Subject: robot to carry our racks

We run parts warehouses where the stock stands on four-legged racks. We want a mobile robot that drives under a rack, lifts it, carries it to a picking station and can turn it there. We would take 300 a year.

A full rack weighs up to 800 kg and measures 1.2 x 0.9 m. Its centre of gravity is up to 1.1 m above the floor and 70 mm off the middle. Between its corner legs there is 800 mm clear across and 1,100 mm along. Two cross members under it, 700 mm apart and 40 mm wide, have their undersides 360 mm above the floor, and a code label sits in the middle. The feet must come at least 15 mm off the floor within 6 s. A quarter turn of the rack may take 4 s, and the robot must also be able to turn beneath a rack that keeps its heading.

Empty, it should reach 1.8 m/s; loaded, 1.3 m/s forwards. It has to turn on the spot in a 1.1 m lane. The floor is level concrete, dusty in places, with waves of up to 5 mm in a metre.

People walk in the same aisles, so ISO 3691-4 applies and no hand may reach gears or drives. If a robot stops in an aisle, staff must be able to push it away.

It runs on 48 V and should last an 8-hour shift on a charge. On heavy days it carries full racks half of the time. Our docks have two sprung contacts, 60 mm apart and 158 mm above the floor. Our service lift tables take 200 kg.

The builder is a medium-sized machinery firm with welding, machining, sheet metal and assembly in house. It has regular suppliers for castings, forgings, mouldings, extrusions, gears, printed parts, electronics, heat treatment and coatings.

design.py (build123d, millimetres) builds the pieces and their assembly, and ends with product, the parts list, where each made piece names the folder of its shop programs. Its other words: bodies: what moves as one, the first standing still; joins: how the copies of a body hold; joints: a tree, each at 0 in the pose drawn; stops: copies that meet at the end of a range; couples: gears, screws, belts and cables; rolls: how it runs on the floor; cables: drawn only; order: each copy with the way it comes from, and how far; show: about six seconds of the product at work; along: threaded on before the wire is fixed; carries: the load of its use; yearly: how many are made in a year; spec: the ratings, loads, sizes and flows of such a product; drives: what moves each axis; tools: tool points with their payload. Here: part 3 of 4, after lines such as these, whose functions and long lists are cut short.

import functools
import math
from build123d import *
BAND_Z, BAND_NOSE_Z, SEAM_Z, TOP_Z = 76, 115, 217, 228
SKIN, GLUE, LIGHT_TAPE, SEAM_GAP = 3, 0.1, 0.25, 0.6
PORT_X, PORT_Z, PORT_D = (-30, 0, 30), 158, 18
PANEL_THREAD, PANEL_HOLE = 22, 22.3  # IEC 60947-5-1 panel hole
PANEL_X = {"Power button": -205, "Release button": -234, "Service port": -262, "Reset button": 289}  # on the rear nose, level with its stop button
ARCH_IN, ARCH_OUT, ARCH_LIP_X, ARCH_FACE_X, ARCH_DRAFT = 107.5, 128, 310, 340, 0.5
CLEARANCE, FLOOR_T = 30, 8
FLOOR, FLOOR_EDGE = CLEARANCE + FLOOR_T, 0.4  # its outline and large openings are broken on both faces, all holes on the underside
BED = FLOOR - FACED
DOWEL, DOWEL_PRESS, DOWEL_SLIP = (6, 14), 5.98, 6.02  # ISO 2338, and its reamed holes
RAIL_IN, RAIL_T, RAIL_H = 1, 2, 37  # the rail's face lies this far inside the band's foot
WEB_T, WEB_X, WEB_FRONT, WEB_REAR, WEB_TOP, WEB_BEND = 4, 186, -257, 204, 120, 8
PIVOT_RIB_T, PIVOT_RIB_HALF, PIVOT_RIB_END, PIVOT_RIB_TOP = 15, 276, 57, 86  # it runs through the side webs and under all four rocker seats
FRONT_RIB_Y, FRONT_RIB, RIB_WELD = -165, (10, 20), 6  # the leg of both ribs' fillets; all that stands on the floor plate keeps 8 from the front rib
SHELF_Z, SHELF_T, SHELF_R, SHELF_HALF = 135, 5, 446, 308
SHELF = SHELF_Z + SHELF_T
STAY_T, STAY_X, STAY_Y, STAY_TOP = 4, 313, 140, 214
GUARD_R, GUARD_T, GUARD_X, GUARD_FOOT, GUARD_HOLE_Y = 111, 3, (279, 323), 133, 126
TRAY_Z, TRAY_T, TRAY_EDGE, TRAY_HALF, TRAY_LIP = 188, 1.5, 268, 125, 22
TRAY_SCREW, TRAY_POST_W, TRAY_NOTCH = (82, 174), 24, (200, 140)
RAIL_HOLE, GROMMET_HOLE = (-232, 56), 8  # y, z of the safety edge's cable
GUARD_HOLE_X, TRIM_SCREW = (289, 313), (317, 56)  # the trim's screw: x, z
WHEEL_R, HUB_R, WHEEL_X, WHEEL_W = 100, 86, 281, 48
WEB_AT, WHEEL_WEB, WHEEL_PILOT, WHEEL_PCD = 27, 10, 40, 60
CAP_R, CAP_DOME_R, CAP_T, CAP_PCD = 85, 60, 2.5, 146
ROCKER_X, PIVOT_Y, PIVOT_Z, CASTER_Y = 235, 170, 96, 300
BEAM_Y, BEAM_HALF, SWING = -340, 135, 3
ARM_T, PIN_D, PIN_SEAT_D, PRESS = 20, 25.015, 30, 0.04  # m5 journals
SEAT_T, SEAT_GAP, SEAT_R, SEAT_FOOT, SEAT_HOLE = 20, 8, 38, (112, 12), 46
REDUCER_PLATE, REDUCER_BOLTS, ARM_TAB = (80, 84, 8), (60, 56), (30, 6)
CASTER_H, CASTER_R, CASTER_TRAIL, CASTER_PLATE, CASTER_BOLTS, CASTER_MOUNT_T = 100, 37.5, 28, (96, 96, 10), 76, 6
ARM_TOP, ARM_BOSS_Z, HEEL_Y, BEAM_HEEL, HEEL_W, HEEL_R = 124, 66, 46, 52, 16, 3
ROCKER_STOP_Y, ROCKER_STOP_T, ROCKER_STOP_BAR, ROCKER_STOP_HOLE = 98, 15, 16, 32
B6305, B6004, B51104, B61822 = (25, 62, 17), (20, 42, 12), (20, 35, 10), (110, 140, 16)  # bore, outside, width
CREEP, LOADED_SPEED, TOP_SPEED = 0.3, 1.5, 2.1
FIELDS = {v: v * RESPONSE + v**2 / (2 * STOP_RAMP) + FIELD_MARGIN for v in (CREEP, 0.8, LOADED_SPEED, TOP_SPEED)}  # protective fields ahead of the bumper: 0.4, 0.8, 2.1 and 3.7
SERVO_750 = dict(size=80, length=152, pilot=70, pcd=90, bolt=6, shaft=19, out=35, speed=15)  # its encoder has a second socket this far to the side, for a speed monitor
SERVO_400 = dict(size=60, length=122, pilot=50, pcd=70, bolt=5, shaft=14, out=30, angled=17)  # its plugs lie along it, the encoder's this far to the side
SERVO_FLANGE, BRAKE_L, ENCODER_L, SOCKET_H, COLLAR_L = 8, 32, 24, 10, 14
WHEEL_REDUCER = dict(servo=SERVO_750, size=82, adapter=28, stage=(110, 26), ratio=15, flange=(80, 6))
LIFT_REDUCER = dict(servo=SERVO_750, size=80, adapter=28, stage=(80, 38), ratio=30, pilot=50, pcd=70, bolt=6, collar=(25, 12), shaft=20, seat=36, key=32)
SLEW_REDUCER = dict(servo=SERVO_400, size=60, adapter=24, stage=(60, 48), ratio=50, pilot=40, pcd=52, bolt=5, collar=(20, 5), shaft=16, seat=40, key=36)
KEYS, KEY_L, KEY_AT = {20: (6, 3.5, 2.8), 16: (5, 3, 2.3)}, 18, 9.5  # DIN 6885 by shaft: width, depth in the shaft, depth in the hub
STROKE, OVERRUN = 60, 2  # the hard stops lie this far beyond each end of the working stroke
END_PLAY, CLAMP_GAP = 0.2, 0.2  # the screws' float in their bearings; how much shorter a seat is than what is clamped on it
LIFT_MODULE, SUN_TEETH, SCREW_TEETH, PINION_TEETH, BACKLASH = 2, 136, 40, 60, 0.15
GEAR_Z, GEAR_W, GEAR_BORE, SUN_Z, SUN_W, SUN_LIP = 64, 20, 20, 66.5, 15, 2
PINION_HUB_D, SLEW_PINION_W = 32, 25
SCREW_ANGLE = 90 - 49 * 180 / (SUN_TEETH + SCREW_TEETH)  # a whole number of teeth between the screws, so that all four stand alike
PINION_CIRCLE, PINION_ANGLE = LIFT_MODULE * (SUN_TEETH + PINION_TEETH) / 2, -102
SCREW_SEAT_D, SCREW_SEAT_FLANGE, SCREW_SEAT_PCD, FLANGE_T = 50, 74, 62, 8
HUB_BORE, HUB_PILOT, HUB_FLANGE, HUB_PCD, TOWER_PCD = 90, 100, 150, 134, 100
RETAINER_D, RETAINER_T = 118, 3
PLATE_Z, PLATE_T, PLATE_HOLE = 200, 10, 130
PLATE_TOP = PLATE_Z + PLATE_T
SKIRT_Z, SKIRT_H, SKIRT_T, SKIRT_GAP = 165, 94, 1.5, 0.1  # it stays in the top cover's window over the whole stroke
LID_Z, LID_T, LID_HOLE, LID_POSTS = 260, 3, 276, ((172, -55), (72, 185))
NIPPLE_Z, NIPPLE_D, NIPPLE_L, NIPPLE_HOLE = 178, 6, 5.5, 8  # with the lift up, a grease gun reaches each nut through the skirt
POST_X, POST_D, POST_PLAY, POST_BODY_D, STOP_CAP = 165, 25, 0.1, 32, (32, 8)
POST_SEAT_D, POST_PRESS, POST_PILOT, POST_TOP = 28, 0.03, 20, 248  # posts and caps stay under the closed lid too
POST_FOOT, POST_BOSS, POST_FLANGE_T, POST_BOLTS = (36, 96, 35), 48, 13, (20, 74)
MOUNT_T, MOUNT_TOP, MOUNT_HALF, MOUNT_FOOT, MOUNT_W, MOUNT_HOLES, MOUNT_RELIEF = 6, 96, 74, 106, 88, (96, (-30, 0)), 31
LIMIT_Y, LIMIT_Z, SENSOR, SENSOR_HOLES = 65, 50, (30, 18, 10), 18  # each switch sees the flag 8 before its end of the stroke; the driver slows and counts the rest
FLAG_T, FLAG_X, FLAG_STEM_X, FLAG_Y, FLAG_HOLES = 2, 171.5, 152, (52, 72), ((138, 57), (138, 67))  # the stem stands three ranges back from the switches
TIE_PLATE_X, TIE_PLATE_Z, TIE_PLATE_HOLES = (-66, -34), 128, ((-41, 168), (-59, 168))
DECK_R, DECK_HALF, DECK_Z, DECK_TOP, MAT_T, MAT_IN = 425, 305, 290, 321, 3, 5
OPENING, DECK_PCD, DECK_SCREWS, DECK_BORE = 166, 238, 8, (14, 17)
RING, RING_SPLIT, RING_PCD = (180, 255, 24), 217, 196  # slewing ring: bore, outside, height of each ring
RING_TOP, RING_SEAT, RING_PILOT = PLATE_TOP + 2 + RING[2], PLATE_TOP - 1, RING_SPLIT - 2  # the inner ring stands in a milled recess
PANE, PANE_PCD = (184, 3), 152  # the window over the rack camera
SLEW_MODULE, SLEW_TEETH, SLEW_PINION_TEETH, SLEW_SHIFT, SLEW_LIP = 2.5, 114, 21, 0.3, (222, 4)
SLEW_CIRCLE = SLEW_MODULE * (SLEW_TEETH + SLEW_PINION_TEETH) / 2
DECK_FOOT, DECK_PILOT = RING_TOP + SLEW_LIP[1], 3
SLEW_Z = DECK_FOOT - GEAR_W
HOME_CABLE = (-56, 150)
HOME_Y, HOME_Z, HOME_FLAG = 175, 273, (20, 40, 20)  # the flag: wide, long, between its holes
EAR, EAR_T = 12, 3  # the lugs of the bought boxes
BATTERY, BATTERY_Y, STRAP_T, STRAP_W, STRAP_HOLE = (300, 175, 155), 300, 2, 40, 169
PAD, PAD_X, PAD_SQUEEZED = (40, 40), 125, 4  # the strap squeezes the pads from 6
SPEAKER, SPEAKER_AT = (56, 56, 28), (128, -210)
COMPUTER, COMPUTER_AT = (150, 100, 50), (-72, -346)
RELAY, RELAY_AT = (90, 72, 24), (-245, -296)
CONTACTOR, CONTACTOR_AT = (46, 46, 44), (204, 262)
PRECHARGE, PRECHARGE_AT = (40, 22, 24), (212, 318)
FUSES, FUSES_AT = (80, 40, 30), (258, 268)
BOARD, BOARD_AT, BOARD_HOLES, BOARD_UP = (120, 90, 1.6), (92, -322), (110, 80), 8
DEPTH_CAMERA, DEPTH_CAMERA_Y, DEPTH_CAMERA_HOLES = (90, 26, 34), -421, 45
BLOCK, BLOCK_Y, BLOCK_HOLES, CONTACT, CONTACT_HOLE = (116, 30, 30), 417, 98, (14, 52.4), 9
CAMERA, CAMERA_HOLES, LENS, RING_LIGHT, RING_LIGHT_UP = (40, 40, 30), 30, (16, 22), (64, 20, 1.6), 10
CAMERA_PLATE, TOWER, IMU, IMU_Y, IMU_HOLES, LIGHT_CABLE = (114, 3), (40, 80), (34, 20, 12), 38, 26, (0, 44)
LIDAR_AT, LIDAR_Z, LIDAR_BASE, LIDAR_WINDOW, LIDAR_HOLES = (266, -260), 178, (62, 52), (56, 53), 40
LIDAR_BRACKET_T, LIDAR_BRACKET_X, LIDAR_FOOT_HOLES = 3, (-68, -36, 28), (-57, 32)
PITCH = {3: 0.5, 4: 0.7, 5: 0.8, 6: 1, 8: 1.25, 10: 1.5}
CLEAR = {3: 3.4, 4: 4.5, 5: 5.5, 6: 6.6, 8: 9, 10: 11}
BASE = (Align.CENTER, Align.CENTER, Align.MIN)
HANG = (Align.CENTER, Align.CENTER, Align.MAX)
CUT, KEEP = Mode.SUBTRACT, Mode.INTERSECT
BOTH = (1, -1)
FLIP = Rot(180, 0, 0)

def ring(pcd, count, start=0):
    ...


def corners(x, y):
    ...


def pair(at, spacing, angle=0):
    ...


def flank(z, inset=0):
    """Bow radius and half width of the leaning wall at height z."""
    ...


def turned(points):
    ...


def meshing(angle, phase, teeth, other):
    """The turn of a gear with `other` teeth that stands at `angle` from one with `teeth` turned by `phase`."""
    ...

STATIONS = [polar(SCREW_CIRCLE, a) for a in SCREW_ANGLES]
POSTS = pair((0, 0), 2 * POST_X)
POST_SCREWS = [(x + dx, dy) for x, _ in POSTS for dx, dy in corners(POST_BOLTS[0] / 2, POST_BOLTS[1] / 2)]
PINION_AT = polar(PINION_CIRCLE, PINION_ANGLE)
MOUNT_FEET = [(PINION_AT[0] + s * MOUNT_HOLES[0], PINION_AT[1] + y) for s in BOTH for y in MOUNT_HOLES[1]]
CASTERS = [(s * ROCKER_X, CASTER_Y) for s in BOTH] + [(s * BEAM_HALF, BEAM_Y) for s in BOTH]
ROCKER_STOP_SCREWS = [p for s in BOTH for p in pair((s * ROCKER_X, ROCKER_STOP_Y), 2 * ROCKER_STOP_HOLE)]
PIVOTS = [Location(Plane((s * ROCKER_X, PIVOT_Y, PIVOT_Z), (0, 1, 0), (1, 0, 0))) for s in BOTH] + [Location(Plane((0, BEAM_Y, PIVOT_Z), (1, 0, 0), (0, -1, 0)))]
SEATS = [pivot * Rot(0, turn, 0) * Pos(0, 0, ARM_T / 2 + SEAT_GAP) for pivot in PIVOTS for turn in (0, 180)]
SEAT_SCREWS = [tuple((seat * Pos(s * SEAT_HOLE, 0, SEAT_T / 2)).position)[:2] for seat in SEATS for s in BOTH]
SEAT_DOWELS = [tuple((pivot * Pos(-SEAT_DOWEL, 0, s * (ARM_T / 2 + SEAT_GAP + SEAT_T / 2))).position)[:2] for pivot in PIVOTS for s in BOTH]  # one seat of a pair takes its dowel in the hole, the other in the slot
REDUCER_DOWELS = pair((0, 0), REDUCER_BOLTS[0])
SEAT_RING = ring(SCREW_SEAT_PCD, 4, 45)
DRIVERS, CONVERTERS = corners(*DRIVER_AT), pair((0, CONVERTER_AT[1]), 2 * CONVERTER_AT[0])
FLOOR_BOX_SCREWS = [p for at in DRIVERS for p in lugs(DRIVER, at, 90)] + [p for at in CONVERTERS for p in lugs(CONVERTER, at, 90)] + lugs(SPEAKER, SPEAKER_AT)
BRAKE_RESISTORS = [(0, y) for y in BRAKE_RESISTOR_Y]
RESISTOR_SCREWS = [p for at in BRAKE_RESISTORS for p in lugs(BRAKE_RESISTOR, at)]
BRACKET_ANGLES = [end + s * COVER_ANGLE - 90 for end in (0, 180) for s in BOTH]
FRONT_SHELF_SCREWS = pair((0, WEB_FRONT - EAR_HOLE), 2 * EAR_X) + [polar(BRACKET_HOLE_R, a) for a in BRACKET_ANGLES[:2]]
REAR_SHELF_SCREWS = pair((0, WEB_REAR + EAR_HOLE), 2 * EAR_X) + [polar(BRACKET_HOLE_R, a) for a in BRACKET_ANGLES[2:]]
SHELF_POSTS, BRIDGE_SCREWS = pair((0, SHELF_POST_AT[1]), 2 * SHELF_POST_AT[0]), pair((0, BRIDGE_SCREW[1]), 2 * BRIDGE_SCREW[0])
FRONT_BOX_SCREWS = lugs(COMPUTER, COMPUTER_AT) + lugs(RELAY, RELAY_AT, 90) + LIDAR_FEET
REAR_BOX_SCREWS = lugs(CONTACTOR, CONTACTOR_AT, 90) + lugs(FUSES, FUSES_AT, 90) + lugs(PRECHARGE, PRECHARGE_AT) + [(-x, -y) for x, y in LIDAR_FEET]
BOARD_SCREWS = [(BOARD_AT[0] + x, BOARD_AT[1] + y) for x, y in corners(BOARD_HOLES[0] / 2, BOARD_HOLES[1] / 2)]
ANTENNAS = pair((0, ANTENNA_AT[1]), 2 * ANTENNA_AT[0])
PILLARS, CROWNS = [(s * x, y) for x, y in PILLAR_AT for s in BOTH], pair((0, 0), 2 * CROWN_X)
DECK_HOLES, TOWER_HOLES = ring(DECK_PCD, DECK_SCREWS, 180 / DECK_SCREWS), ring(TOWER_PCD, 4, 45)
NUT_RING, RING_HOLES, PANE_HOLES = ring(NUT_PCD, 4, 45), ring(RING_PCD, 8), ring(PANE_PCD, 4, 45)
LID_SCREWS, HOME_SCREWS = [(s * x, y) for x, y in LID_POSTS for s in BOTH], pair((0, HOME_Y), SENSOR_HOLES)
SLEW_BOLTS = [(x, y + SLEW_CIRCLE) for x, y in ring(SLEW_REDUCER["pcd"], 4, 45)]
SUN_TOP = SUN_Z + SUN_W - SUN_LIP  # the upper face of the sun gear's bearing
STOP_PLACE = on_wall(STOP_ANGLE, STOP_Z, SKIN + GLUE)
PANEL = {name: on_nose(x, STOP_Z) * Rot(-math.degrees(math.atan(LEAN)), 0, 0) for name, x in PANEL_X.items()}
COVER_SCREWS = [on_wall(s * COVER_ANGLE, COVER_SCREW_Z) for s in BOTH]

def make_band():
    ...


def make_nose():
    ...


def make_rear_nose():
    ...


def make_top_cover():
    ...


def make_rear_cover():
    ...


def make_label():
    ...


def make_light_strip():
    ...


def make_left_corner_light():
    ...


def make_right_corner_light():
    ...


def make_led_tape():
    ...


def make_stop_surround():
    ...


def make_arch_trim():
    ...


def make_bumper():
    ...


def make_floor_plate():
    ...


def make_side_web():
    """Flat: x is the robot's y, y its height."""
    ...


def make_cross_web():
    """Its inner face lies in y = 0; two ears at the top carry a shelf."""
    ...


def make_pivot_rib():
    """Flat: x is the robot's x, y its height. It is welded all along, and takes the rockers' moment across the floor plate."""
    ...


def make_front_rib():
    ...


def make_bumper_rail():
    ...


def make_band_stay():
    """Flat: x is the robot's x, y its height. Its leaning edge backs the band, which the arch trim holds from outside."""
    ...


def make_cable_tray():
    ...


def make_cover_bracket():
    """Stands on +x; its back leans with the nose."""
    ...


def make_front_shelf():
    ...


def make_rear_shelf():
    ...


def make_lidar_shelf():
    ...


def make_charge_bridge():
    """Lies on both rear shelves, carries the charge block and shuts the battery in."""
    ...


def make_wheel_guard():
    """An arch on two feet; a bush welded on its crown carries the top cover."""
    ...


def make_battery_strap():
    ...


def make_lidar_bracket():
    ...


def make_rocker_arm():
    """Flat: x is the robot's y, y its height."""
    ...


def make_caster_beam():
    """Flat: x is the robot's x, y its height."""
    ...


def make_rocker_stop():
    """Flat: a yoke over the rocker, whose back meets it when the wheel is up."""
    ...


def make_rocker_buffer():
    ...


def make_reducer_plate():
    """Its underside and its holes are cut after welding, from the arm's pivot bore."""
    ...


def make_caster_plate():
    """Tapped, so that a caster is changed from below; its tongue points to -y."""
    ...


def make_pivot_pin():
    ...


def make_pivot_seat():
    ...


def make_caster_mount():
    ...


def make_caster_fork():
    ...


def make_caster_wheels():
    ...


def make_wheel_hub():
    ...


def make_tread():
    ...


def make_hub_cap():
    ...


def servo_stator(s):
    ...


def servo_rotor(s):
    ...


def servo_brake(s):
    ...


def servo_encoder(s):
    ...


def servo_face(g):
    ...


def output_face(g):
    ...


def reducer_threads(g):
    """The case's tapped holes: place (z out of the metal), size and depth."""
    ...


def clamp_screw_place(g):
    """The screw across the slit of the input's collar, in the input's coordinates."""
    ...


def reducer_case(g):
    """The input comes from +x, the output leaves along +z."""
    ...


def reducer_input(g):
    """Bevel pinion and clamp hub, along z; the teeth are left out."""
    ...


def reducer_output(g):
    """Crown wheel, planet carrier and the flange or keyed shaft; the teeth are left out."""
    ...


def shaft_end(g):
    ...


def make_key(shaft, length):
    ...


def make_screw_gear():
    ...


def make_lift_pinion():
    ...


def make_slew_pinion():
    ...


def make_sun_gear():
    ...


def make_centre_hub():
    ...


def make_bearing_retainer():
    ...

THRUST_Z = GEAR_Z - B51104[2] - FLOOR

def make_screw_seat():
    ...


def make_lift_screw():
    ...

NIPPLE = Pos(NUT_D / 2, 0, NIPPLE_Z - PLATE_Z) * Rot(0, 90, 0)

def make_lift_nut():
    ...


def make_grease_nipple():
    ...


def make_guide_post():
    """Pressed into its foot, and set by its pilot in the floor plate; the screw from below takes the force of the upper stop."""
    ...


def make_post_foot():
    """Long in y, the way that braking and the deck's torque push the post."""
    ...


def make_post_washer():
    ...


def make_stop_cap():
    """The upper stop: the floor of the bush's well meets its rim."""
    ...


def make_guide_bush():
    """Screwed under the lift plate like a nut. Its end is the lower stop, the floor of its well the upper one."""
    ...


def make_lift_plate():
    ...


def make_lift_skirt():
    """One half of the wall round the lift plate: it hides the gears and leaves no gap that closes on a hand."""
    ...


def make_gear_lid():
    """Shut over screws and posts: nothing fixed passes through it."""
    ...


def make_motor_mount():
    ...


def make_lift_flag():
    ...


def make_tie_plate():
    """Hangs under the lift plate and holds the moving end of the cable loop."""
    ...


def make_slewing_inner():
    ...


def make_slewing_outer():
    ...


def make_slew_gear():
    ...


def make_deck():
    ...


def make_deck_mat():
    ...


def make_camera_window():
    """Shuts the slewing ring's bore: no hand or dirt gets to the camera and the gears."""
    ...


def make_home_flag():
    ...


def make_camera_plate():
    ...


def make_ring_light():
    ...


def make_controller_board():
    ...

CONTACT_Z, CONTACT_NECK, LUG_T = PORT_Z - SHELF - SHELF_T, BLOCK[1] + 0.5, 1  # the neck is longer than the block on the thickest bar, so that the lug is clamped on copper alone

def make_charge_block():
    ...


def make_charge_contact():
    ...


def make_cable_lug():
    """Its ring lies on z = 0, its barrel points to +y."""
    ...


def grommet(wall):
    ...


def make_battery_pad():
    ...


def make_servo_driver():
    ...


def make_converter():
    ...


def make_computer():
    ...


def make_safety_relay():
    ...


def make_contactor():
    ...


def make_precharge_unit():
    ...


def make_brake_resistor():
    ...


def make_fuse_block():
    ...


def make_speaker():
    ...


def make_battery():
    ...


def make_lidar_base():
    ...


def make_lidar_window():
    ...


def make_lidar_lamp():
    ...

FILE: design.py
def make_depth_camera():
    length, depth, height = DEPTH_CAMERA
    with BuildPart() as camera:
        Box(*DEPTH_CAMERA, align=BASE)
        fillet(camera.edges().filter_by(Axis.Y), 5)
        with Locations(*[Pos(x, -depth / 2, PORT_Z - SHELF) * Rot(90, 0, 0) for x in PORT_X]):
            Cylinder(PORT_D / 2 - 1.5, 10, align=BASE)
        with Locations(*pair((0, 0), DEPTH_CAMERA_HOLES)):
            Cylinder(4 / 2, 8, align=BASE, mode=CUT)
    return camera.part


def make_code_camera():
    with BuildPart() as camera:
        Box(*CAMERA, align=HANG)
        Cylinder(LENS[0] / 2, LENS[1], align=BASE)
        with Locations(*pair((0, 0), CAMERA_HOLES)):
            Cylinder(3 / 2, 8, align=HANG, mode=CUT)
    return camera.part


def small_box(size, spacing):
    """A sensor block with two sunk M3 holes."""
    with BuildPart() as block:
        Box(*size, align=BASE)
        with Locations(*[(*p, size[2]) for p in pair((0, 0), spacing)]):
            CounterBoreHole(CLEAR[3] / 2, 3, 4)
    return block.part


def make_proximity_switch():
    return small_box(SENSOR, SENSOR_HOLES)


def make_inertial_unit():
    return small_box(IMU, IMU_HOLES)


def make_antenna():
    return turned([(0, -5), (2.5, -5), (2.5, 0), (6, 0), (6, 14), (4.5, 18), (4, 68, 1.5), (0, 68)])


def panel_part(head):
    """A 22 mm panel unit: its barrel behind z = 0, its head before."""
    return turned([(0, -38), (10, -38, 1), (10, -18), (PANEL_THREAD / 2, -17), (PANEL_THREAD / 2, 0), *head])


def make_stop_button():
    return panel_part([(13, 0), (13, 4), (9, 4), (9, 8), (15, 8, 1), (15, 13), (12, 16), (6, 17.5), (0, 18)])


def make_power_button():
    return panel_part([(13, 0), (13, 2.5, 1), (9, 2.5), (9, 3.5, 0.5), (0, 3.5)])


def make_service_port():
    with BuildPart() as port:
        add(panel_part([(13, 0), (13, 3), (12, 3), (12, 6, 1), (0, 6)]))  # with its cap on
        with Locations((0, 0, 3)):
            Box(11.9, 8.4, 15, align=HANG, mode=CUT)  # RJ45 jack
    return port.part


def make_panel_nut():
    return turned([(PANEL_THREAD / 2, 0), (14, 0), (14, -6, 1), (PANEL_THREAD / 2, -6)])


# ================================================================ standard parts
def screw(d, length, head, key):
    with BuildPart() as part:
        add(turned([(0, -length), (d / 2, -length, min(0.12 * d, 0.6)), *head]))
        with BuildSketch(Plane.XY.offset(head[-1][1])):
            RegularPolygon(key / 2, 6, major_radius=False)
        extrude(amount=-0.35 * d, mode=CUT)
    return part.part


@functools.cache
def cap_screw(d, length):
    r, key = {3: (2.75, 2.5), 4: (3.5, 3), 5: (4.25, 4), 6: (5, 5), 8: (6.5, 6)}[d]
    return screw(d, length, [(d / 2, 0), (r, 0), (r, d, 0.1 * d), (0, d)], key)


@functools.cache
def button_screw(d, length):
    r, key = {3: (2.85, 2), 4: (3.8, 2.5), 5: (4.75, 3), 6: (5.25, 4), 8: (7, 5)}[d]
    return screw(d, length, [(d / 2, 0), (r, 0), (r, 0.08 * d), (0.9 * r, 0.22 * d), (0.4 * d, 0.55 * d), (0, 0.55 * d)], key)


@functools.cache
def sunk_screw(d, length):
    return screw(d, length, [(d / 2, -0.62 * d), (1.12 * d, 0), (0, 0)], 0.625 * d)


def make_dowel():
    d, length = DOWEL
    return turned([(0, 0), (d / 2, 0, 0.6), (d / 2, length, 0.6), (0, length)])


def washer(bore, outside, t):
    return turned([(bore / 2, 0), (outside / 2, 0), (outside / 2, t), (bore / 2, t)])


def spacer(d, length, stud):
    """A hexagon spacer, standing on z = 0, with a stud below and a thread above."""
    with BuildPart() as part:
        with BuildSketch():
            RegularPolygon({3: 5.5, 4: 7, 5: 8}[d] / 2, 6, major_radius=False)
        extrude(amount=length)
        Cylinder(d / 2, stud, align=HANG)
        with Locations((0, 0, length)):
            Cylinder(d / 2, spacer_depth(d, length), align=HANG, mode=CUT)
    return part.part


def spacer_depth(d, length):
    return min(2.5 * d, length - 2)


def inner_ring(size):
    bore, outside, width = size
    return washer(bore, bore + 0.32 * (outside - bore), width)


def outer_ring(size):
    bore, outside, width = size
    r = (bore + 0.32 * (outside - bore)) / 2 + 0.25
    return turned([(r, 0), (outside / 2, 0, 0.3), (outside / 2, width, 0.3), (r, width)])


def make_thrust_seat():
    return washer(B51104[0] + 1, B51104[1], 3)


def make_thrust_race():
    bore, outside, height = B51104
    return turned([(bore / 2 + 2, 3), (outside / 2 - 1.5, 3), (outside / 2 - 1.5, 7), (outside / 2, 7), (outside / 2, height), (bore / 2, height), (bore / 2, 7), (bore / 2 + 2, 7)])


# ================================================================ places of the copies
UP, DOWN, LEFT, RIGHT, FORE, AFT = (0, 0, 1), (0, 0, -1), (1, 0, 0), (-1, 0, 0), (0, -1, 0), (0, 1, 0)  # left and right as the robot drives
ENDS = (Rot(0, 0, 0), Rot(0, 0, 180))


def frame(origin, x, z):
    return Location(Plane(origin, x, z))


def at(points, z, turn=Rot(0, 0, 0)):
    return [Pos(*p, z) * turn for p in points]


def each(outer, inner):
    return [a * b for a in outer for b in inner]


def servo_place(reducer, g, sockets):
    """Where a servo sits on its reducer, with its sockets turned that way."""
    face = Plane(reducer * Pos(servo_face(g), 0, 0))
    return frame(face.origin, Vector(sockets).cross(-face.x_dir), -face.x_dir)


SUN_TURN = meshing(SCREW_ANGLE + 180, 0, SCREW_TEETH, SUN_TEETH)
PINION_TURN = Rot(0, 0, meshing(PINION_ANGLE, SUN_TURN, SUN_TEETH, PINION_TEETH))
SLEW_TURN = Rot(0, 0, meshing(90, 0, SLEW_TEETH, SLEW_PINION_TEETH))
WHEELS = [frame((s * WHEEL_X, 0, WHEEL_R), FORE, (s, 0, 0)) for s in BOTH]

WHEEL_DRIVES = [frame((s * ROCKER_X, 0, WHEEL_R), FORE, (s, 0, 0)) for s in BOTH]
LIFT_AXIS, SLEW_AXIS = Pos(*PINION_AT, MOUNT_TOP + output_face(LIFT_REDUCER)), Pos(0, SLEW_CIRCLE, PLATE_Z - output_face(SLEW_REDUCER))
LIFT_DRIVE = LIFT_AXIS * FLIP
BIG_SERVOS = [servo_place(p, WHEEL_REDUCER, UP) for p in WHEEL_DRIVES] + [servo_place(LIFT_DRIVE, LIFT_REDUCER, DOWN)]
SMALL_SERVO = servo_place(SLEW_AXIS, SLEW_REDUCER, UP)
INPUT = Rot(0, 90, 0)
CLAMP_SCREWS = [p * INPUT * clamp_screw_place(g) for p, g in zip([*WHEEL_DRIVES, LIFT_DRIVE, SLEW_AXIS], (WHEEL_REDUCER, WHEEL_REDUCER, LIFT_REDUCER, SLEW_REDUCER))]
LIFT_PINION_END = GEAR_Z + GEAR_W - LIFT_REDUCER["seat"]
REDUCER_TOP = WHEEL_R + WHEEL_REDUCER["size"] / 2
TOWER_LOW = SUN_TOP + RETAINER_T + TOWER[0] + CAMERA_PLATE[1]
CAMERAS = [Pos(0, 0, TOWER_LOW) * FLIP, Pos(0, 0, TOWER_LOW + TOWER[1])]
LIDARS = each(ENDS, [Pos(*LIDAR_AT, 0)])
SWITCHES = [frame((WEB_X, LIMIT_Y, z), AFT, RIGHT) for z in (LIMIT_Z, LIMIT_Z + STROKE)] + [Pos(0, HOME_Y, HOME_Z)]
STOPS = each(ENDS, [STOP_PLACE])
REAR_PANEL = {name: ENDS[1] * place for name, place in PANEL.items()}
PANEL_NUTS = each(STOPS, [Pos(0, 0, -SKIN - 0.65)]) + [place * Pos(0, 0, -SKIN - (0.2 if abs(PANEL_X[name]) < 250 else 0.65)) for name, place in REAR_PANEL.items()]  # their rims meet the curved wall
CASTER_PLATES = [Pos(*p, CASTER_H) * Rot(0, 0, turn) for p, turn in zip(CASTERS, (0, 0, -90, 90))]
SPINDLES = [Pos(x, y) * ENDS[x < 0] for x, y in STATIONS]  # screw, gear and nut, with the nut's nipple outward
SLEW_PINION_TOP = SLEW_Z + SLEW_PINION_W
CONTACTS = [frame((x, BLOCK_Y + BLOCK[1] / 2 - CONTACT_NECK, PORT_Z), LEFT, AFT) for x in PORT_X[::2]]
GROMMETS = [Pos(*LIGHT_CABLE, CAMERA_PLATE[1]) * CAMERAS[1], *at([HOME_CABLE], PLATE_TOP), *at([HOME_CABLE], LID_Z + LID_T)]
TRIM_SCREWS = each(ENDS, [Pos(TRIM_SCREW[0], s * ARCH_IN, TRIM_SCREW[1]) * Rot(90 * s, 0, 0) for s in BOTH])
GUARD_TOP = WHEEL_R + GUARD_R + GUARD_T
ALONG_Y = Rot(0, 0, 90)
SPACERS = {"Cover pillar": (5, TOP_Z - SKIN - SHELF, 6), "Lid spacer": (4, LID_Z - PLATE_TOP, 8), "Lower tower spacer": (4, TOWER[0], 10), "Upper tower spacer": (4, TOWER[1], 8),
           "Light spacer": (3, RING_LIGHT_UP, 8), "Board spacer": (3, BOARD_UP, 4), "Switch spacer": (3, HOME_Z - LID_Z - LID_T, 4),
           "Shelf post": (5, SHELF_Z - FLOOR, 8), "Window spacer": (4, RING[2], 8)}  # thread, length, stud
END_WASHER, PINION_WASHER, POST_WASHER, CROWN_BUSH = (6.4, 25, 3), (5.3, 24, 2), (8.4, 28, 5), (5, 12, TOP_Z - SKIN - GUARD_TOP)


def copies(part, places):
    return [place * part for place in places]


if __name__ == "__main__":
    assembly = Compound(children=[
        Pos(0, 0, CLEARANCE) * make_floor_plate(),  # Floor plate-1
        *copies(make_side_web(), [frame((x, 0, 0), AFT, LEFT) for x in (WEB_X, -WEB_X - WEB_T)]),  # Side web
        *copies(make_cross_web(), [Pos(0, WEB_FRONT) * ENDS[1], Pos(0, WEB_REAR)]),  # Cross web
        frame((0, PIVOT_Y + PIVOT_RIB_T / 2, 0), LEFT, FORE) * make_pivot_rib(),  # Pivot rib-1
        Pos(0, FRONT_RIB_Y, FLOOR) * make_front_rib(),  # Front rib-1
        *copies(make_bumper_rail(), ENDS),  # Bumper rail
        *copies(make_cover_bracket(), [Rot(0, 0, a) for a in BRACKET_ANGLES]),  # Cover bracket
        *copies(make_band_stay(), each(ENDS, [frame((0, s * STAY_Y + STAY_T / 2, 0), LEFT, FORE) for s in BOTH])),  # Band stay
        *copies(grommet(RAIL_T), each(ENDS, [frame((-flank(BAND_Z, RAIL_IN + RAIL_T)[1], *RAIL_HOLE), AFT, LEFT)])),  # Rail grommet
        *copies(grommet(LID_T), GROMMETS),  # Grommet

        *copies(make_rocker_arm(), [frame((s * ROCKER_X - ARM_T / 2, 0, 0), AFT, LEFT) for s in BOTH]),  # Rocker arm
        frame((0, BEAM_Y + ARM_T / 2, 0), LEFT, FORE) * make_caster_beam(),  # Caster beam-1
        *copies(make_reducer_plate(), at(pair((0, 0), 2 * ROCKER_X), REDUCER_TOP)),  # Reducer plate
        *copies(make_caster_plate(), CASTER_PLATES),  # Caster plate
        *copies(make_pivot_pin(), PIVOTS),  # Pivot pin
        *copies(make_pivot_seat(), SEATS),  # Pivot seat
        *copies(inner_ring(B6305), SEATS),  # Pivot bearing inner
        *copies(outer_ring(B6305), SEATS),  # Pivot bearing outer
        *copies(cap_screw(8, 20), at(SEAT_SCREWS, FLOOR + SEAT_FOOT[1])),  # Seat screw
        *copies(make_dowel(), at(SEAT_DOWELS, CLEARANCE) + each(at(pair((0, 0), 2 * ROCKER_X), REDUCER_TOP), at(REDUCER_DOWELS, REDUCER_PLATE[2] - DOWEL[1]))),  # Dowel
        *copies(make_rocker_buffer(), at(pair((0, HEEL_Y + HEEL_W / 2), 2 * ROCKER_X), FLOOR)),  # Rocker buffer
        *copies(make_rocker_stop(), [frame((s * ROCKER_X, ROCKER_STOP_Y + ROCKER_STOP_T / 2, 0), LEFT, FORE) for s in BOTH]),  # Rocker stop
        *copies(cap_screw(8, 20), at(ROCKER_STOP_SCREWS, FLOOR + SEAT_FOOT[1])),  # Rocker stop screw
        *copies(make_caster_mount(), at(CASTERS, 0)),  # Caster mount
        *copies(make_caster_fork(), at(CASTERS, 0)),  # Caster fork
        *copies(make_caster_wheels(), each(at(CASTERS, CASTER_R), [Pos(0, CASTER_TRAIL) * INPUT])),  # Caster wheels
        *copies(cap_screw(8, 16), each(at(CASTERS, CASTER_H), at(corners(CASTER_BOLTS / 2, CASTER_BOLTS / 2), -CASTER_MOUNT_T, FLIP))),  # Caster screw

        *copies(reducer_case(WHEEL_REDUCER), WHEEL_DRIVES),  # Wheel reducer case
        *copies(reducer_input(WHEEL_REDUCER), each(WHEEL_DRIVES, [INPUT])),  # Wheel reducer input
        *copies(reducer_output(WHEEL_REDUCER), WHEEL_DRIVES),  # Wheel reducer output
        *copies(cap_screw(8, 20), each(at(pair((0, 0), 2 * ROCKER_X), REDUCER_TOP), at(corners(REDUCER_BOLTS[0] / 2, REDUCER_BOLTS[1] / 2), REDUCER_PLATE[2]))),  # Reducer screw
        *copies(servo_stator(SERVO_750), BIG_SERVOS),  # Servo stator
        *copies(servo_rotor(SERVO_750), BIG_SERVOS),  # Servo rotor
        *copies(servo_brake(SERVO_750), BIG_SERVOS),  # Servo brake
        *copies(servo_encoder(SERVO_750), BIG_SERVOS),  # Servo encoder
        *copies(cap_screw(6, 20), each(BIG_SERVOS, at(ring(SERVO_750["pcd"], 4, 45), -SERVO_FLANGE, FLIP))),  # Servo screw
        *copies(cap_screw(5, 16), CLAMP_SCREWS),  # Clamp screw
        *copies(make_wheel_hub(), WHEELS),  # Wheel hub
        *copies(make_tread(), WHEELS),  # Tread
        *copies(cap_screw(8, 20), each(WHEELS, at(ring(WHEEL_PCD, 6), WEB_AT + WHEEL_WEB))),  # Wheel screw
        *copies(make_hub_cap(), each(WHEELS, [Pos(0, 0, WHEEL_W)])),  # Hub cap
        *copies(button_screw(4, 10), each(WHEELS, at(ring(CAP_PCD, 6), WHEEL_W + CAP_T))),  # Hub cap screw

        Pos(0, 0, FLOOR) * make_centre_hub(),  # Centre hub-1
        *copies(cap_screw(6, 16), at(ring(HUB_PCD, 4), FLOOR + FLANGE_T)),  # Hub screw
        Pos(0, 0, SUN_TOP - B61822[2]) * inner_ring(B61822),  # Sun bearing inner-1
        Pos(0, 0, SUN_TOP - B61822[2]) * outer_ring(B61822),  # Sun bearing outer-1
        Pos(0, 0, SUN_Z) * Rot(0, 0, SUN_TURN) * make_sun_gear(),  # Sun gear-1
        Pos(0, 0, SUN_TOP) * make_bearing_retainer(),  # Bearing retainer-1
        *copies(make_screw_seat(), at(STATIONS, FLOOR)),  # Screw seat
        *copies(cap_screw(6, 16), each(at(STATIONS, FLOOR), at(SEAT_RING, FLANGE_T))),  # Station screw
        *copies(inner_ring(B6004), at(STATIONS, FLOOR)),  # Screw bearing inner
        *copies(outer_ring(B6004), at(STATIONS, FLOOR)),  # Screw bearing outer
        *copies(make_thrust_seat(), at(STATIONS, FLOOR + THRUST_Z)),  # Thrust bearing seat
        *copies(make_thrust_race(), at(STATIONS, FLOOR + THRUST_Z)),  # Thrust bearing race
        *copies(make_screw_gear(), each(SPINDLES, [Pos(0, 0, GEAR_Z)])),  # Screw gear
        *copies(make_lift_screw(), each(SPINDLES, [Pos(0, 0, FLOOR)])),  # Lift screw
        *copies(make_key(GEAR_BORE, KEY_L), each(SPINDLES, [Pos(0, 0, GEAR_Z + KEY_AT)])),  # Gear key
        Pos(*PINION_AT, LIFT_PINION_END + LIFT_REDUCER["seat"] / 2) * PINION_TURN * make_key(LIFT_REDUCER["shaft"], LIFT_REDUCER["key"]),  # Lift pinion key-1
        *copies(washer(*END_WASHER), at(STATIONS, FLOOR - END_PLAY, FLIP) + at([PINION_AT], LIFT_PINION_END, FLIP)),  # End washer
        *copies(button_screw(6, 12), at(STATIONS, FLOOR - END_PLAY - END_WASHER[2], FLIP) + at([PINION_AT], LIFT_PINION_END - END_WASHER[2], FLIP)),  # End screw
        *copies(make_guide_post(), at(POSTS, BED)),  # Guide post
        *copies(make_post_foot(), at(POSTS, BED)),  # Post foot
        *copies(cap_screw(8, 20), at(POST_SCREWS, BED + POST_FLANGE_T)),  # Post foot screw
        *copies(make_post_washer(), at(POSTS, CLEARANCE, FLIP)),  # Post washer
        *copies(sunk_screw(8, 20), at(POSTS, CLEARANCE - POST_WASHER[2], FLIP)),  # Post screw
        *copies(make_stop_cap(), at(POSTS, POST_TOP)),  # Stop cap
        *copies(sunk_screw(8, 25), at(POSTS, POST_TOP + STOP_CAP[1])),  # Stop screw
        Pos(*PINION_AT) * make_motor_mount(),  # Motor mount-1
        *copies(button_screw(6, 16), at(MOUNT_FEET, CLEARANCE, FLIP)),  # Mount screw
        LIFT_DRIVE * reducer_case(LIFT_REDUCER),  # Lift reducer case-1
        LIFT_DRIVE * INPUT * reducer_input(LIFT_REDUCER),  # Lift reducer input-1
        LIFT_AXIS * PINION_TURN * FLIP * reducer_output(LIFT_REDUCER),  # Lift reducer output-1
        *copies(button_screw(6, 16), each([Pos(*PINION_AT)], at(ring(LIFT_REDUCER["pcd"], 4, 45), MOUNT_TOP - MOUNT_T, FLIP))),  # Lift reducer screw
        Pos(*PINION_AT, GEAR_Z) * PINION_TURN * make_lift_pinion(),  # Lift pinion-1
        Pos(0, 0, PLATE_Z) * make_lift_plate(),  # Lift plate-1
        *copies(make_lift_skirt(), [Pos(0, 0, SKIRT_Z), Pos(0, 0, SKIRT_Z + SKIRT_H) * Rot(0, 180, 0)]),  # Lift skirt
        *copies(make_lift_nut(), each(SPINDLES, [Pos(0, 0, PLATE_Z)])),  # Lift nut
        *copies(make_grease_nipple(), each(SPINDLES, [Pos(0, 0, PLATE_Z) * NIPPLE])),  # Grease nipple
        *copies(cap_screw(6, 20), each(at(STATIONS, PLATE_TOP), at(NUT_RING, 0))),  # Nut screw
        *copies(make_guide_bush(), at(POSTS, PLATE_Z, ALONG_Y)),  # Guide bush
        *copies(cap_screw(6, 20), each(at(POSTS, PLATE_TOP), at(NUT_RING, 0))),  # Bush screw
        make_lift_flag(),  # Lift flag-1
        make_tie_plate(),  # Tie plate-1
        *copies(cap_screw(4, 8), at(FLAG_HOLES + TIE_PLATE_HOLES, PLATE_Z - FLAG_T, FLIP)),  # Flag screw
        *copies(spacer(*SPACERS["Lid spacer"]), at(LID_SCREWS, PLATE_TOP)),  # Lid spacer
        Pos(0, 0, LID_Z) * make_gear_lid(),  # Gear lid-1
        *copies(button_screw(4, 10), at(LID_SCREWS, LID_Z + LID_T)),  # Lid screw
        *copies(spacer(*SPACERS["Switch spacer"]), at(HOME_SCREWS, LID_Z + LID_T)),  # Switch spacer
        SWITCHES[0] * make_proximity_switch(),  # Safety switch-1
        *copies(make_proximity_switch(), SWITCHES[1:]),  # Proximity switch
        *copies(cap_screw(3, 10), each(SWITCHES, at(pair((0, 0), SENSOR_HOLES), SENSOR[2] - 4))),  # Sensor screw

        Pos(0, 0, RING_SEAT) * make_slewing_inner(),  # Slewing ring inner-1
        Pos(0, 0, RING_TOP - RING[2]) * make_slewing_outer(),  # Slewing ring outer-1
        *copies(cap_screw(6, 35), at(RING_HOLES, RING_SEAT + RING[2])),  # Ring screw
        *copies(spacer(*SPACERS["Window spacer"]), at(PANE_HOLES, RING_SEAT)),  # Window spacer
        Pos(0, 0, RING_SEAT + RING[2]) * make_camera_window(),  # Camera window-1
        *copies(button_screw(4, 10), at(PANE_HOLES, RING_SEAT + RING[2] + PANE[1])),  # Window screw
        Pos(0, 0, SLEW_Z) * make_slew_gear(),  # Slew gear-1
        SLEW_AXIS * reducer_case(SLEW_REDUCER),  # Slew reducer case-1
        SLEW_AXIS * INPUT * reducer_input(SLEW_REDUCER),  # Slew reducer input-1
        SLEW_AXIS * SLEW_TURN * reducer_output(SLEW_REDUCER),  # Slew reducer output-1
        *copies(cap_screw(5, 20), at(SLEW_BOLTS, PLATE_TOP) + each([SMALL_SERVO], at(ring(SERVO_400["pcd"], 4, 45), -SERVO_FLANGE, FLIP))),  # Slew drive screw
        SMALL_SERVO * servo_stator(SERVO_400),  # Slew servo stator-1
        SMALL_SERVO * servo_rotor(SERVO_400),  # Slew servo rotor-1
        SMALL_SERVO * servo_brake(SERVO_400),  # Slew servo brake-1
        SMALL_SERVO * servo_encoder(SERVO_400),  # Slew servo encoder-1
        Pos(0, SLEW_CIRCLE, SLEW_Z) * SLEW_TURN * make_slew_pinion(),  # Slew pinion-1
        Pos(0, SLEW_CIRCLE, SLEW_PINION_TOP - SLEW_REDUCER["seat"] / 2) * SLEW_TURN * make_key(SLEW_REDUCER["shaft"], SLEW_REDUCER["key"]),  # Pinion key-1
        Pos(0, SLEW_CIRCLE, SLEW_PINION_TOP) * washer(*PINION_WASHER),  # Pinion washer-1
        Pos(0, SLEW_CIRCLE, SLEW_PINION_TOP + PINION_WASHER[2]) * button_screw(5, 12),  # Pinion screw-1
        Pos(0, 0, DECK_FOOT) * make_deck(),  # Deck-1
        Pos(0, 0, DECK_TOP) * make_deck_mat(),  # Deck mat-1
        *copies(cap_screw(8, 80), at(DECK_HOLES, DECK_TOP - DECK_BORE[1])),  # Deck screw
        Pos(0, HOME_Y, DECK_Z - FLAG_T) * make_home_flag(),  # Home flag-1
        *copies(button_screw(4, 10), at(pair((0, HOME_Y), HOME_FLAG[2], 90), DECK_Z - FLAG_T, FLIP)),  # Home flag screw

        *copies(spacer(*SPACERS["Lower tower spacer"]), at(TOWER_HOLES, SUN_TOP + RETAINER_T)),  # Lower tower spacer
        *copies(spacer(*SPACERS["Upper tower spacer"]), at(TOWER_HOLES, TOWER_LOW)),  # Upper tower spacer
        *copies(cap_screw(4, 8), each(CAMERAS[1:], at(TOWER_HOLES, CAMERA_PLATE[1]))),  # Tower screw
        *copies(make_camera_plate(), CAMERAS),  # Camera plate
        *copies(make_code_camera(), CAMERAS),  # Code camera
        *copies(spacer(*SPACERS["Light spacer"]), each(CAMERAS, at(pair((0, 0), CAMERA_HOLES), CAMERA_PLATE[1]))),  # Light spacer
        *copies(make_ring_light(), each(CAMERAS, [Pos(0, 0, CAMERA_PLATE[1] + RING_LIGHT_UP)])),  # Ring light
        *copies(cap_screw(3, 6), each(CAMERAS, at(pair((0, 0), CAMERA_HOLES), CAMERA_PLATE[1] + RING_LIGHT_UP + RING_LIGHT[2])) + at(BOARD_SCREWS, SHELF + BOARD_UP + BOARD[2])),  # Board screw
        Pos(0, -IMU_Y, TOWER_LOW) * make_inertial_unit(),  # Inertial unit-1
        *copies(cap_screw(3, 12), at(pair((0, -IMU_Y), IMU_HOLES), TOWER_LOW + IMU[2] - 4)),  # Inertial unit screw
        *copies(make_servo_driver(), at(DRIVERS, FLOOR, ALONG_Y)),  # Servo driver
        Pos(*CONVERTERS[0], FLOOR) * ALONG_Y * make_converter(),  # Converter 24 V-1
        Pos(*CONVERTERS[1], FLOOR) * ALONG_Y * ENDS[1] * make_converter(),  # Converter 12 V-1
        Pos(*SPEAKER_AT, FLOOR) * make_speaker(),  # Speaker-1
        *copies(make_brake_resistor(), at(BRAKE_RESISTORS, FLOOR)),  # Brake resistor
        *copies(cap_screw(4, 10), at(FLOOR_BOX_SCREWS + RESISTOR_SCREWS, FLOOR + EAR_T)),  # Floor box screw
        Pos(0, 0, SHELF_Z) * make_front_shelf(),  # Front shelf-1
        Pos(0, 0, SHELF_Z) * make_rear_shelf(),  # Rear shelf-1
        Pos(0, 0, SHELF_Z) * make_lidar_shelf(),  # Lidar shelf-1
        *copies(spacer(*SPACERS["Shelf post"]), at(SHELF_POSTS, FLOOR)),  # Shelf post
        *copies(button_screw(5, 12), at(SHELF_POSTS, SHELF)),  # Shelf post screw
        *copies(button_screw(4, 10), at(FRONT_SHELF_SCREWS + REAR_SHELF_SCREWS, SHELF)),  # Shelf screw
        *copies(cap_screw(4, 8), at(FRONT_BOX_SCREWS + REAR_BOX_SCREWS, SHELF + EAR_T)),  # Shelf box screw
        Pos(*COMPUTER_AT, SHELF) * make_computer(),  # Computer-1
        Pos(*RELAY_AT, SHELF) * ALONG_Y * make_safety_relay(),  # Safety relay-1
        Pos(*CONTACTOR_AT, SHELF) * ALONG_Y * make_contactor(),  # Contactor-1
        Pos(*FUSES_AT, SHELF) * ALONG_Y * make_fuse_block(),  # Fuse block-1
        Pos(*PRECHARGE_AT, SHELF) * make_precharge_unit(),  # Precharge unit-1
        *copies(spacer(*SPACERS["Board spacer"]), at(BOARD_SCREWS, SHELF)),  # Board spacer
        Pos(*BOARD_AT, SHELF + BOARD_UP) * make_controller_board(),  # Controller board-1
        *copies(make_antenna(), at(ANTENNAS, SHELF)),  # Antenna
        Pos(0, DEPTH_CAMERA_Y, SHELF) * make_depth_camera(),  # Depth camera-1
        *copies(make_lidar_bracket(), LIDARS),  # Lidar bracket
        *copies(make_lidar_base(), each(LIDARS, [Pos(0, 0, LIDAR_Z)])),  # Lidar base
        *copies(make_lidar_window(), each(LIDARS, [Pos(0, 0, LIDAR_Z + LIDAR_BASE[1])])),  # Lidar window
        *copies(make_lidar_lamp(), each(LIDARS, [Pos(22, -22, LIDAR_Z + LIDAR_BASE[1])])),  # Lidar lamp
        *copies(cap_screw(4, 10), each(LIDARS, at(pair((0, 0), LIDAR_HOLES, 90), LIDAR_Z - LIDAR_BRACKET_T, FLIP)) + at(pair((0, DEPTH_CAMERA_Y), DEPTH_CAMERA_HOLES), SHELF_Z, FLIP)),  # Scanner screw
        Pos(0, BATTERY_Y, FLOOR) * make_battery(),  # Battery-1
        *copies(make_battery_pad(), at(pair((0, BATTERY_Y), 2 * PAD_X), FLOOR + BATTERY[2] + PAD_SQUEEZED)),  # Battery pad
        Pos(0, BATTERY_Y) * make_battery_strap(),  # Battery strap-1
        *copies(button_screw(5, 8), at(pair((0, BATTERY_Y), 2 * STRAP_HOLE), SHELF + STRAP_T)),  # Strap screw
        Pos(0, 0, SHELF) * make_charge_bridge(),  # Charge bridge-1
        *copies(button_screw(4, 10), at(BRIDGE_SCREWS, SHELF + SHELF_T)),  # Bridge screw
        Pos(0, BLOCK_Y, SHELF + SHELF_T) * make_charge_block(),  # Charge block-1
        *copies(make_charge_contact(), CONTACTS),  # Charge contact
        *copies(make_cable_lug(), each(CONTACTS, [FLIP])),  # Cable lug
        *copies(cap_screw(5, 10), each(CONTACTS, [FLIP * Pos(0, 0, LUG_T)])),  # Terminal screw
        *copies(cap_screw(4, 35), at(pair((0, BLOCK_Y), BLOCK_HOLES), SHELF + SHELF_T + BLOCK[2])),  # Block screw

        *copies(make_cable_tray(), ENDS),  # Cable tray
        *copies(button_screw(4, 6), each(ENDS, [frame((WEB_X + WEB_T + TRAY_T, s * TRAY_SCREW[0], TRAY_SCREW[1]), AFT, LEFT) for s in BOTH])),  # Tray screw
        *copies(make_wheel_guard(), ENDS),  # Wheel guard
        *copies(washer(*CROWN_BUSH), at(CROWNS, GUARD_TOP)),  # Crown bush
        *copies(cap_screw(4, 10), each(ENDS, at([(x, s * GUARD_HOLE_Y) for x in GUARD_HOLE_X for s in BOTH], FLOOR + GUARD_T))),  # Guard screw
        *copies(make_arch_trim(), ENDS),  # Arch trim
        *copies(button_screw(3, 8), TRIM_SCREWS),  # Trim screw
        *copies(make_bumper(), ENDS),  # Bumper
        make_nose(),  # Nose-1
        ENDS[1] * make_rear_nose(),  # Rear nose-1
        *copies(make_led_tape(), ENDS),  # LED tape
        *copies(make_light_strip(), ENDS),  # Light strip
        *copies(make_left_corner_light(), ENDS),  # Left corner light
        *copies(make_right_corner_light(), ENDS),  # Right corner light
        *copies(make_stop_surround(), ENDS),  # Stop surround
        *copies(make_stop_button(), each(STOPS, [Pos(0, 0, 2 + GLUE)])),  # Stop button
        *copies(make_panel_nut(), PANEL_NUTS),  # Panel nut
        *copies(make_band(), ENDS),  # Band
        *copies(button_screw(4, 12), each(ENDS, COVER_SCREWS)),  # Band screw
        *copies(spacer(*SPACERS["Cover pillar"]), at(PILLARS, SHELF)),  # Cover pillar
        make_top_cover(),  # Top cover-1
        make_rear_cover(),  # Rear cover-1
        Pos(0, 0, TOP_Z + GLUE) * make_label(),  # Label-1
        REAR_PANEL["Power button"] * make_power_button(),  # Power button-1
        REAR_PANEL["Reset button"] * make_power_button(),  # Reset button-1
        REAR_PANEL["Release button"] * make_power_button(),  # Release button-1
        REAR_PANEL["Service port"] * make_service_port(),  # Service port-1
        *copies(button_screw(5, 10), at(CROWNS + PILLARS, TOP_Z)),  # Cover screw
    ])

# ================================================================ the product
def some(piece, first, last=None):
    return [f"{piece}-{k}" for k in range(first, (last or first) + 1)]


def nth(k, *pieces):
    return [f"{piece}-{k}" for piece in pieces]


def batch(piece, k, size):
    """The k-th set of so many copies."""
    return some(piece, (k - 1) * size + 1, k * size)


def made(name, material, finish, **more):
    return {name: {"folder": name.lower().replace(" ", "_"), "material": material, "finish": finish, **more}}


def bought(name, what, finish, grams, material="steel", **more):
    return {name: {"bought": what, "finish": finish, "material": material, "grams": grams, **more}}


def thread(place, d, depth, male=False, pitch=None):
    return {"male": male, "d": d, "pitch": pitch or PITCH[d], "from": tuple(place.position), "to": tuple((place * Pos(0, 0, -depth)).position)}


def servo_pieces(name, what, grams):
    finishes = {"stator": "black paint", "rotor": "steel", "brake": "aluminium", "encoder": "black plastic"}
    return {k: v for (part, finish), g in zip(finishes.items(), grams) for k, v in bought(f"{name} {part}", what, finish, g).items()}


def reducer_pieces(name, g, rating, grams):
    what = f"right-angle planetary reducer {g['ratio']}:1, size {g['size']}, {rating}, sealed"
    out = [thread(p, 8, 14) for p in at(ring(WHEEL_PCD, 6), output_face(g))] if "flange" in g else [thread(Pos(0, 0, shaft_end(g)), g["bolt"], 14)]
    return {**bought(f"{name} case", what, "aluminium", grams[0], threads=[thread(*t) for t in reducer_threads(g)]), **bought(f"{name} input", what, "steel", grams[1], threads=[thread(clamp_screw_place(g) * Pos(0, 0, -5.75), 5, 12)]),
            **bought(f"{name} output", what, "steel", grams[2], threads=out)}


def bearing_pieces(name, what, *grams):
    return {f"{name} {part}": {"bought": what, **({"finish": "steel", "material": "bearing steel 100Cr6", "grams": grams[k]} if grams else {})} for k, part in enumerate(("inner", "outer"))}


def put(copies, way, travel, **more):
    return {"put": copies, "from": tuple(way), "travel": travel, **more}


def outward(place):
    return tuple(Plane(place).z_dir)


def back(way):
    return tuple(-v for v in way)


def hinge(name, on, moves, point, axis, **more):
    return {"name": name, "type": "hinge", "on": on, "moves": moves, "at": tuple(point), "axis": axis, **more}


S355, ALLOY, BLACK, ZINC = "structural steel S355", "alloy steel 42CrMo4", "black paint", "zinc steel"
SERVO_PARTS, REDUCER_PARTS = ("stator", "rotor", "brake", "encoder"), ("case", "input", "output")
CASTER = "twin-wheel swivel caster 75 mm, 400 kg, polyurethane"
LIDAR = f"2D safety lidar 270 degrees, PL d, 24 V 4 W, protective field to {math.ceil(FIELDS[TOP_SPEED])} m, 16 fields chosen by four input pairs, two safety outputs (OSSD), Ethernet"
SLEWING = "four-point slewing ring 180 x 255 x 27, lip-sealed"
THRUST = "thrust ball bearing 51104, 20 x 35 x 10"
# Every screw of the frame, drives and lift is set with medium threadlocker; the joins leave it out
SCREWS = {"ISO4762 M8x20": ("Seat screw", "Reducer screw", "Wheel screw", "Rocker stop screw", "Post foot screw"), "ISO4762 M8x16": ("Caster screw",), "ISO4762 M8x80": ("Deck screw",), "ISO4762 M6x35": ("Ring screw",),
          "ISO4762 M6x20": ("Servo screw", "Nut screw", "Bush screw"), "ISO4762 M6x16": ("Hub screw", "Station screw"), "ISO4762 M5x20": ("Slew drive screw",), "ISO4762 M5x16": ("Clamp screw",), "ISO4762 M5x10": ("Terminal screw",),
          "ISO4762 M4x35": ("Block screw",), "ISO4762 M4x10": ("Floor box screw", "Scanner screw", "Guard screw"), "ISO4762 M4x8": ("Flag screw", "Tower screw", "Shelf box screw"), "ISO4762 M3x12": ("Inertial unit screw",),
          "ISO4762 M3x10": ("Sensor screw",), "ISO4762 M3x6": ("Board screw",), "ISO10642 M8x20": ("Post screw",), "ISO7380 M6x16": ("Lift reducer screw", "Mount screw"), "ISO7380 M6x12": ("End screw",),
          "ISO7380 M5x12": ("Pinion screw", "Shelf post screw"), "ISO7380 M5x10": ("Cover screw",), "ISO7380 M5x8": ("Strap screw",), "ISO7380 M4x12": ("Band screw",),
          "ISO7380 M4x10": ("Hub cap screw", "Home flag screw", "Shelf screw", "Lid screw", "Window screw", "Bridge screw"), "ISO7380 M4x6": ("Tray screw",), "ISO7380 M3x8": ("Trim screw",), "ISO10642 M8x25": ("Stop screw",)}
BRIGHT_SCREWS = ("Hub cap screw", "Band screw")
BARREL = [thread(Pos(), PANEL_THREAD, 17, True, 1.5)]

PIECES = {
    **made("Floor plate", S355, BLACK), **made("Side web", S355, BLACK), **made("Cross web", S355, BLACK), **made("Bumper rail", "mild steel S235", BLACK), **made("Cover bracket", "mild steel S235", BLACK),
    **made("Pivot rib", S355, BLACK), **made("Front rib", S355, BLACK), **made("Rocker stop", S355, ZINC), **made("Post foot", "steel C45", "blackened steel"), **made("Tie plate", "steel DC01", ZINC),
    **made("Lidar shelf", "aluminium 5052-H32", "aluminium"), **made("Charge bridge", "aluminium 5052-H32", "aluminium"), **made("Camera window", "acrylic", "clear"),
    **made("Band stay", S355, BLACK), **made("Front shelf", "aluminium 5052-H32", "aluminium"), **made("Rear shelf", "aluminium 5052-H32", "aluminium"), **made("Wheel guard", "steel DC01", BLACK),
    **made("Cable tray", "steel DC01", ZINC), **made("Battery strap", "steel DC01", ZINC), **made("Lidar bracket", "aluminium 5052-H32", "aluminium"),
    **made("Rocker arm", S355, ZINC), **made("Caster beam", S355, ZINC), **made("Reducer plate", S355, ZINC), **made("Caster plate", S355, ZINC),
    **made("Pivot pin", ALLOY, "steel"), **made("Pivot seat", "aluminium 6061-T6", "aluminium"),
    **made("Wheel hub", "aluminium 6061-T6", "aluminium"), **made("Hub cap", "ABS", "#cfcfd2 plastic"),
    **made("Tread", "TPU", "#7d3038 rubber"),  # polyurethane of 95 Shore A, moulded on the blasted and primed hub
    **made("Centre hub", "aluminium 6061-T6", "aluminium"), **made("Screw seat", "aluminium 6061-T6", "aluminium"), **made("Bearing retainer", "mild steel S235", ZINC),
    **made("Sun gear", ALLOY, "steel"), **made("Screw gear", ALLOY, "steel"), **made("Lift pinion", ALLOY, "steel"), **made("Lift screw", ALLOY, "steel"), **made("Lift nut", "phosphor bronze", "bronze"),
    **made("Guide post", "steel C45", "steel"), **made("Guide bush", "phosphor bronze", "bronze"), **made("Lift plate", S355, BLACK), **made("Motor mount", "mild steel S235", ZINC), **made("Lift flag", "steel DC01", ZINC),
    **made("Slew gear", ALLOY, "blackened steel"), **made("Slew pinion", ALLOY, "blackened steel"), **made("Deck", "aluminium A356", "#38363a paint"), **made("Deck mat", "rubber NBR", "#47454b rubber"),
    **made("Stop cap", S355, ZINC), **made("Lift skirt", "steel DC01", BLACK), **made("Gear lid", "aluminium 5052-H32", BLACK), **made("Home flag", "steel DC01", ZINC), **made("Camera plate", "steel DC01", BLACK),
    **made("Ring light", "FR4", "black plastic"), **made("Controller board", "FR4", "green plastic"), **made("Charge block", "acetal (POM)", "black plastic"), **made("Charge contact", "copper", "copper"),
    **made("Band", "ABS", "#e4e4e6 plastic"), **made("Nose", "PC-ABS", "#17171a plastic"), **made("Top cover", "ABS", "#17171a plastic"), **made("Label", "PET", "white plastic"),
    **made("Rear nose", "PC-ABS", "#17171a plastic"), **made("Rear cover", "ABS", "#17171a plastic"),
    **made("Light strip", "PC", "#b9b6c6 plastic"), **made("Left corner light", "resin", "#b9b6c6 plastic"), **made("Right corner light", "resin", "#b9b6c6 plastic"),
    **made("Stop surround", "PA12", "#d9c52a paint"), **made("Arch trim", "ABS", "#232327 plastic"),

    **servo_pieces("Servo", "servo motor 48 V 750 W, 2.39 N m at 3000 rpm, 80 flange, with 24 V brake of 2.4 N m and 17-bit safety encoder (PL d) with a second, sin/cos output", (1850, 750, 650, 150)),
    **servo_pieces("Slew servo", "servo motor 48 V 400 W, 1.27 N m at 3000 rpm, 60 flange, with 24 V brake and 17-bit encoder", (900, 350, 350, 100)),
    **reducer_pieces("Wheel reducer", WHEEL_REDUCER, "70 N m, flange output for 5 kN radial, doweled mounting faces", (2300, 330, 1400)),
    **reducer_pieces("Lift reducer", LIFT_REDUCER, "110 N m", (2100, 310, 1000)),
    **reducer_pieces("Slew reducer", SLEW_REDUCER, "60 N m", (1000, 160, 500)),
    **bought("Caster mount", CASTER, ZINC, 550), **bought("Caster fork", CASTER, ZINC, 450), **bought("Caster wheels", CASTER, "#7d3038 plastic", 400, "polyurethane"),
    **bearing_pieces("Pivot bearing", "ball bearing 6305-2RS, 25 x 62 x 17", 85, 145), **bearing_pieces("Screw bearing", "BEARING 6004"), **bearing_pieces("Sun bearing", "ball bearing 61822-2RS, 110 x 140 x 16", 220, 290),
    **bought("Thrust bearing seat", THRUST, "steel", 14, "bearing steel 100Cr6"), **bought("Thrust bearing race", THRUST, "steel", 24, "bearing steel 100Cr6"),
    **bought("Slewing ring inner", SLEWING, "blackened steel", 1900, "bearing steel 100Cr6"),
    **bought("Slewing ring outer", SLEWING, "blackened steel", 2400, "bearing steel 100Cr6", threads=[thread(p, 8, RING[2]) for p in at(DECK_HOLES, RING[2])]),
    **bought("Grease nipple", "funnel grease nipple DIN 3405 A, M6 x 1", ZINC, 2, threads=[thread(Pos(), NIPPLE_D, NIPPLE_L, True)]),
    "Dowel": {"bought": f"ISO2338 {DOWEL[0]}x{DOWEL[1]}"}, **bought("Rocker buffer", "self-adhesive polyurethane buffer pad 30 x 30 x 4, 90 Shore A", "#7d3038 rubber", 4, "TPU"),
    **bought("Post washer", "countersunk shaft end washer 8.4 x 28 x 5", ZINC, 19),
    **bought("Gear key", "parallel key DIN 6885 A 6 x 6 x 18", "steel", 5), **bought("Pinion key", "parallel key DIN 6885 A 5 x 5 x 36", "steel", 7),
    **bought("Lift pinion key", "parallel key DIN 6885 A 6 x 6 x 32", "steel", 9),
    **bought("End washer", "hardened shaft end washer 6.4 x 25 x 3", ZINC, 11), **bought("Pinion washer", "large washer 5.3 x 24 x 2", ZINC, 7),
    **bought("Crown bush", "weld-on threaded bush M5, 12 x 11", BLACK, 8, threads=[thread(Pos(0, 0, CROWN_BUSH[2]), 5, CROWN_BUSH[2])]),
    **bought("Grommet", "push-in cable grommet for an 8 mm hole, 3 long", "black rubber", 1, "rubber EPDM"), **bought("Rail grommet", "push-in cable grommet for an 8 mm hole, 2 long", "black rubber", 1, "rubber EPDM"),
    **bought("Battery pad", "self-adhesive foam pad 40 x 40 x 6", "black rubber", 2, "foam"), **bought("Cable lug", "crimp ring terminal 6 mm2, M5", "copper", 3, "copper"),
    **{k: v for name, (d, length, stud) in SPACERS.items() for k, v in bought(name, f"hexagon spacer M{d} x {length:g}, male-female", ZINC, round(0.014 * d * d * length),
                                                                               threads=[thread(Pos(), d, stud, True), thread(Pos(0, 0, length), d, spacer_depth(d, length))]).items()},
    **{name: {"bought": size, **({"finish": ZINC} if name in BRIGHT_SCREWS else {})} for size, names in SCREWS.items() for name in names},

    **bought("Battery", "NMC battery 48 V 50 Ah, 13 cells in series, 54.6 V when full, 100 A peak, with protection board (BMS), enable input, fuse, thermistors and handles", "#2b4a7a paint", 12500),
    **bought("Contactor", "DC contactor 48 V 100 A, 24 V coil, with mirror contact", "black plastic", 220, "plastic"), **bought("Fuse block", "fuse block 58 V 100 A with 30 A fuses and return bar", "black plastic", 130, "plastic"),
    **bought("Servo driver", "servo driver 48 V 20 A, 60 A peak, CANopen, with ramped quick-stop input, brake chopper, brake output and two-channel safe torque off", "#3a3f45 paint", 380, "aluminium"),
    **bought("Brake resistor", "aluminium-housed brake resistor 3.3 ohm, for pulses of 2.5 kJ in 5 s, with thermal switch", "aluminium", 170, "aluminium"),
    **bought("Precharge unit", "precharge unit 48 V: 24 V relay, 22 ohm pulse resistor and link-charged contact", "black plastic", 60, "plastic"),
    **bought("Converter 24 V", "isolated DC/DC converter 48 V to 24 V 120 W", "aluminium", 220, "aluminium"), **bought("Converter 12 V", "isolated DC/DC converter 48 V to 12 V 100 W", "aluminium", 210, "aluminium"),
    **bought("Computer", "fanless navigation computer 12 V 25 W, Ethernet, USB, CAN, wireless LAN", "#50555c paint", 850, "aluminium"),
    **bought("Safety relay", "programmable safety relay 24 V, PL e, with speed and ramp monitor for two sin/cos encoders, inputs for lidars, buttons, edges, lift switch and feedback, and two-channel stop and field-select outputs",
             "yellow plastic", 320, "plastic"),
    **bought("Speaker", "boxed speaker 8 ohm 5 W", "black plastic", 70, "plastic"),
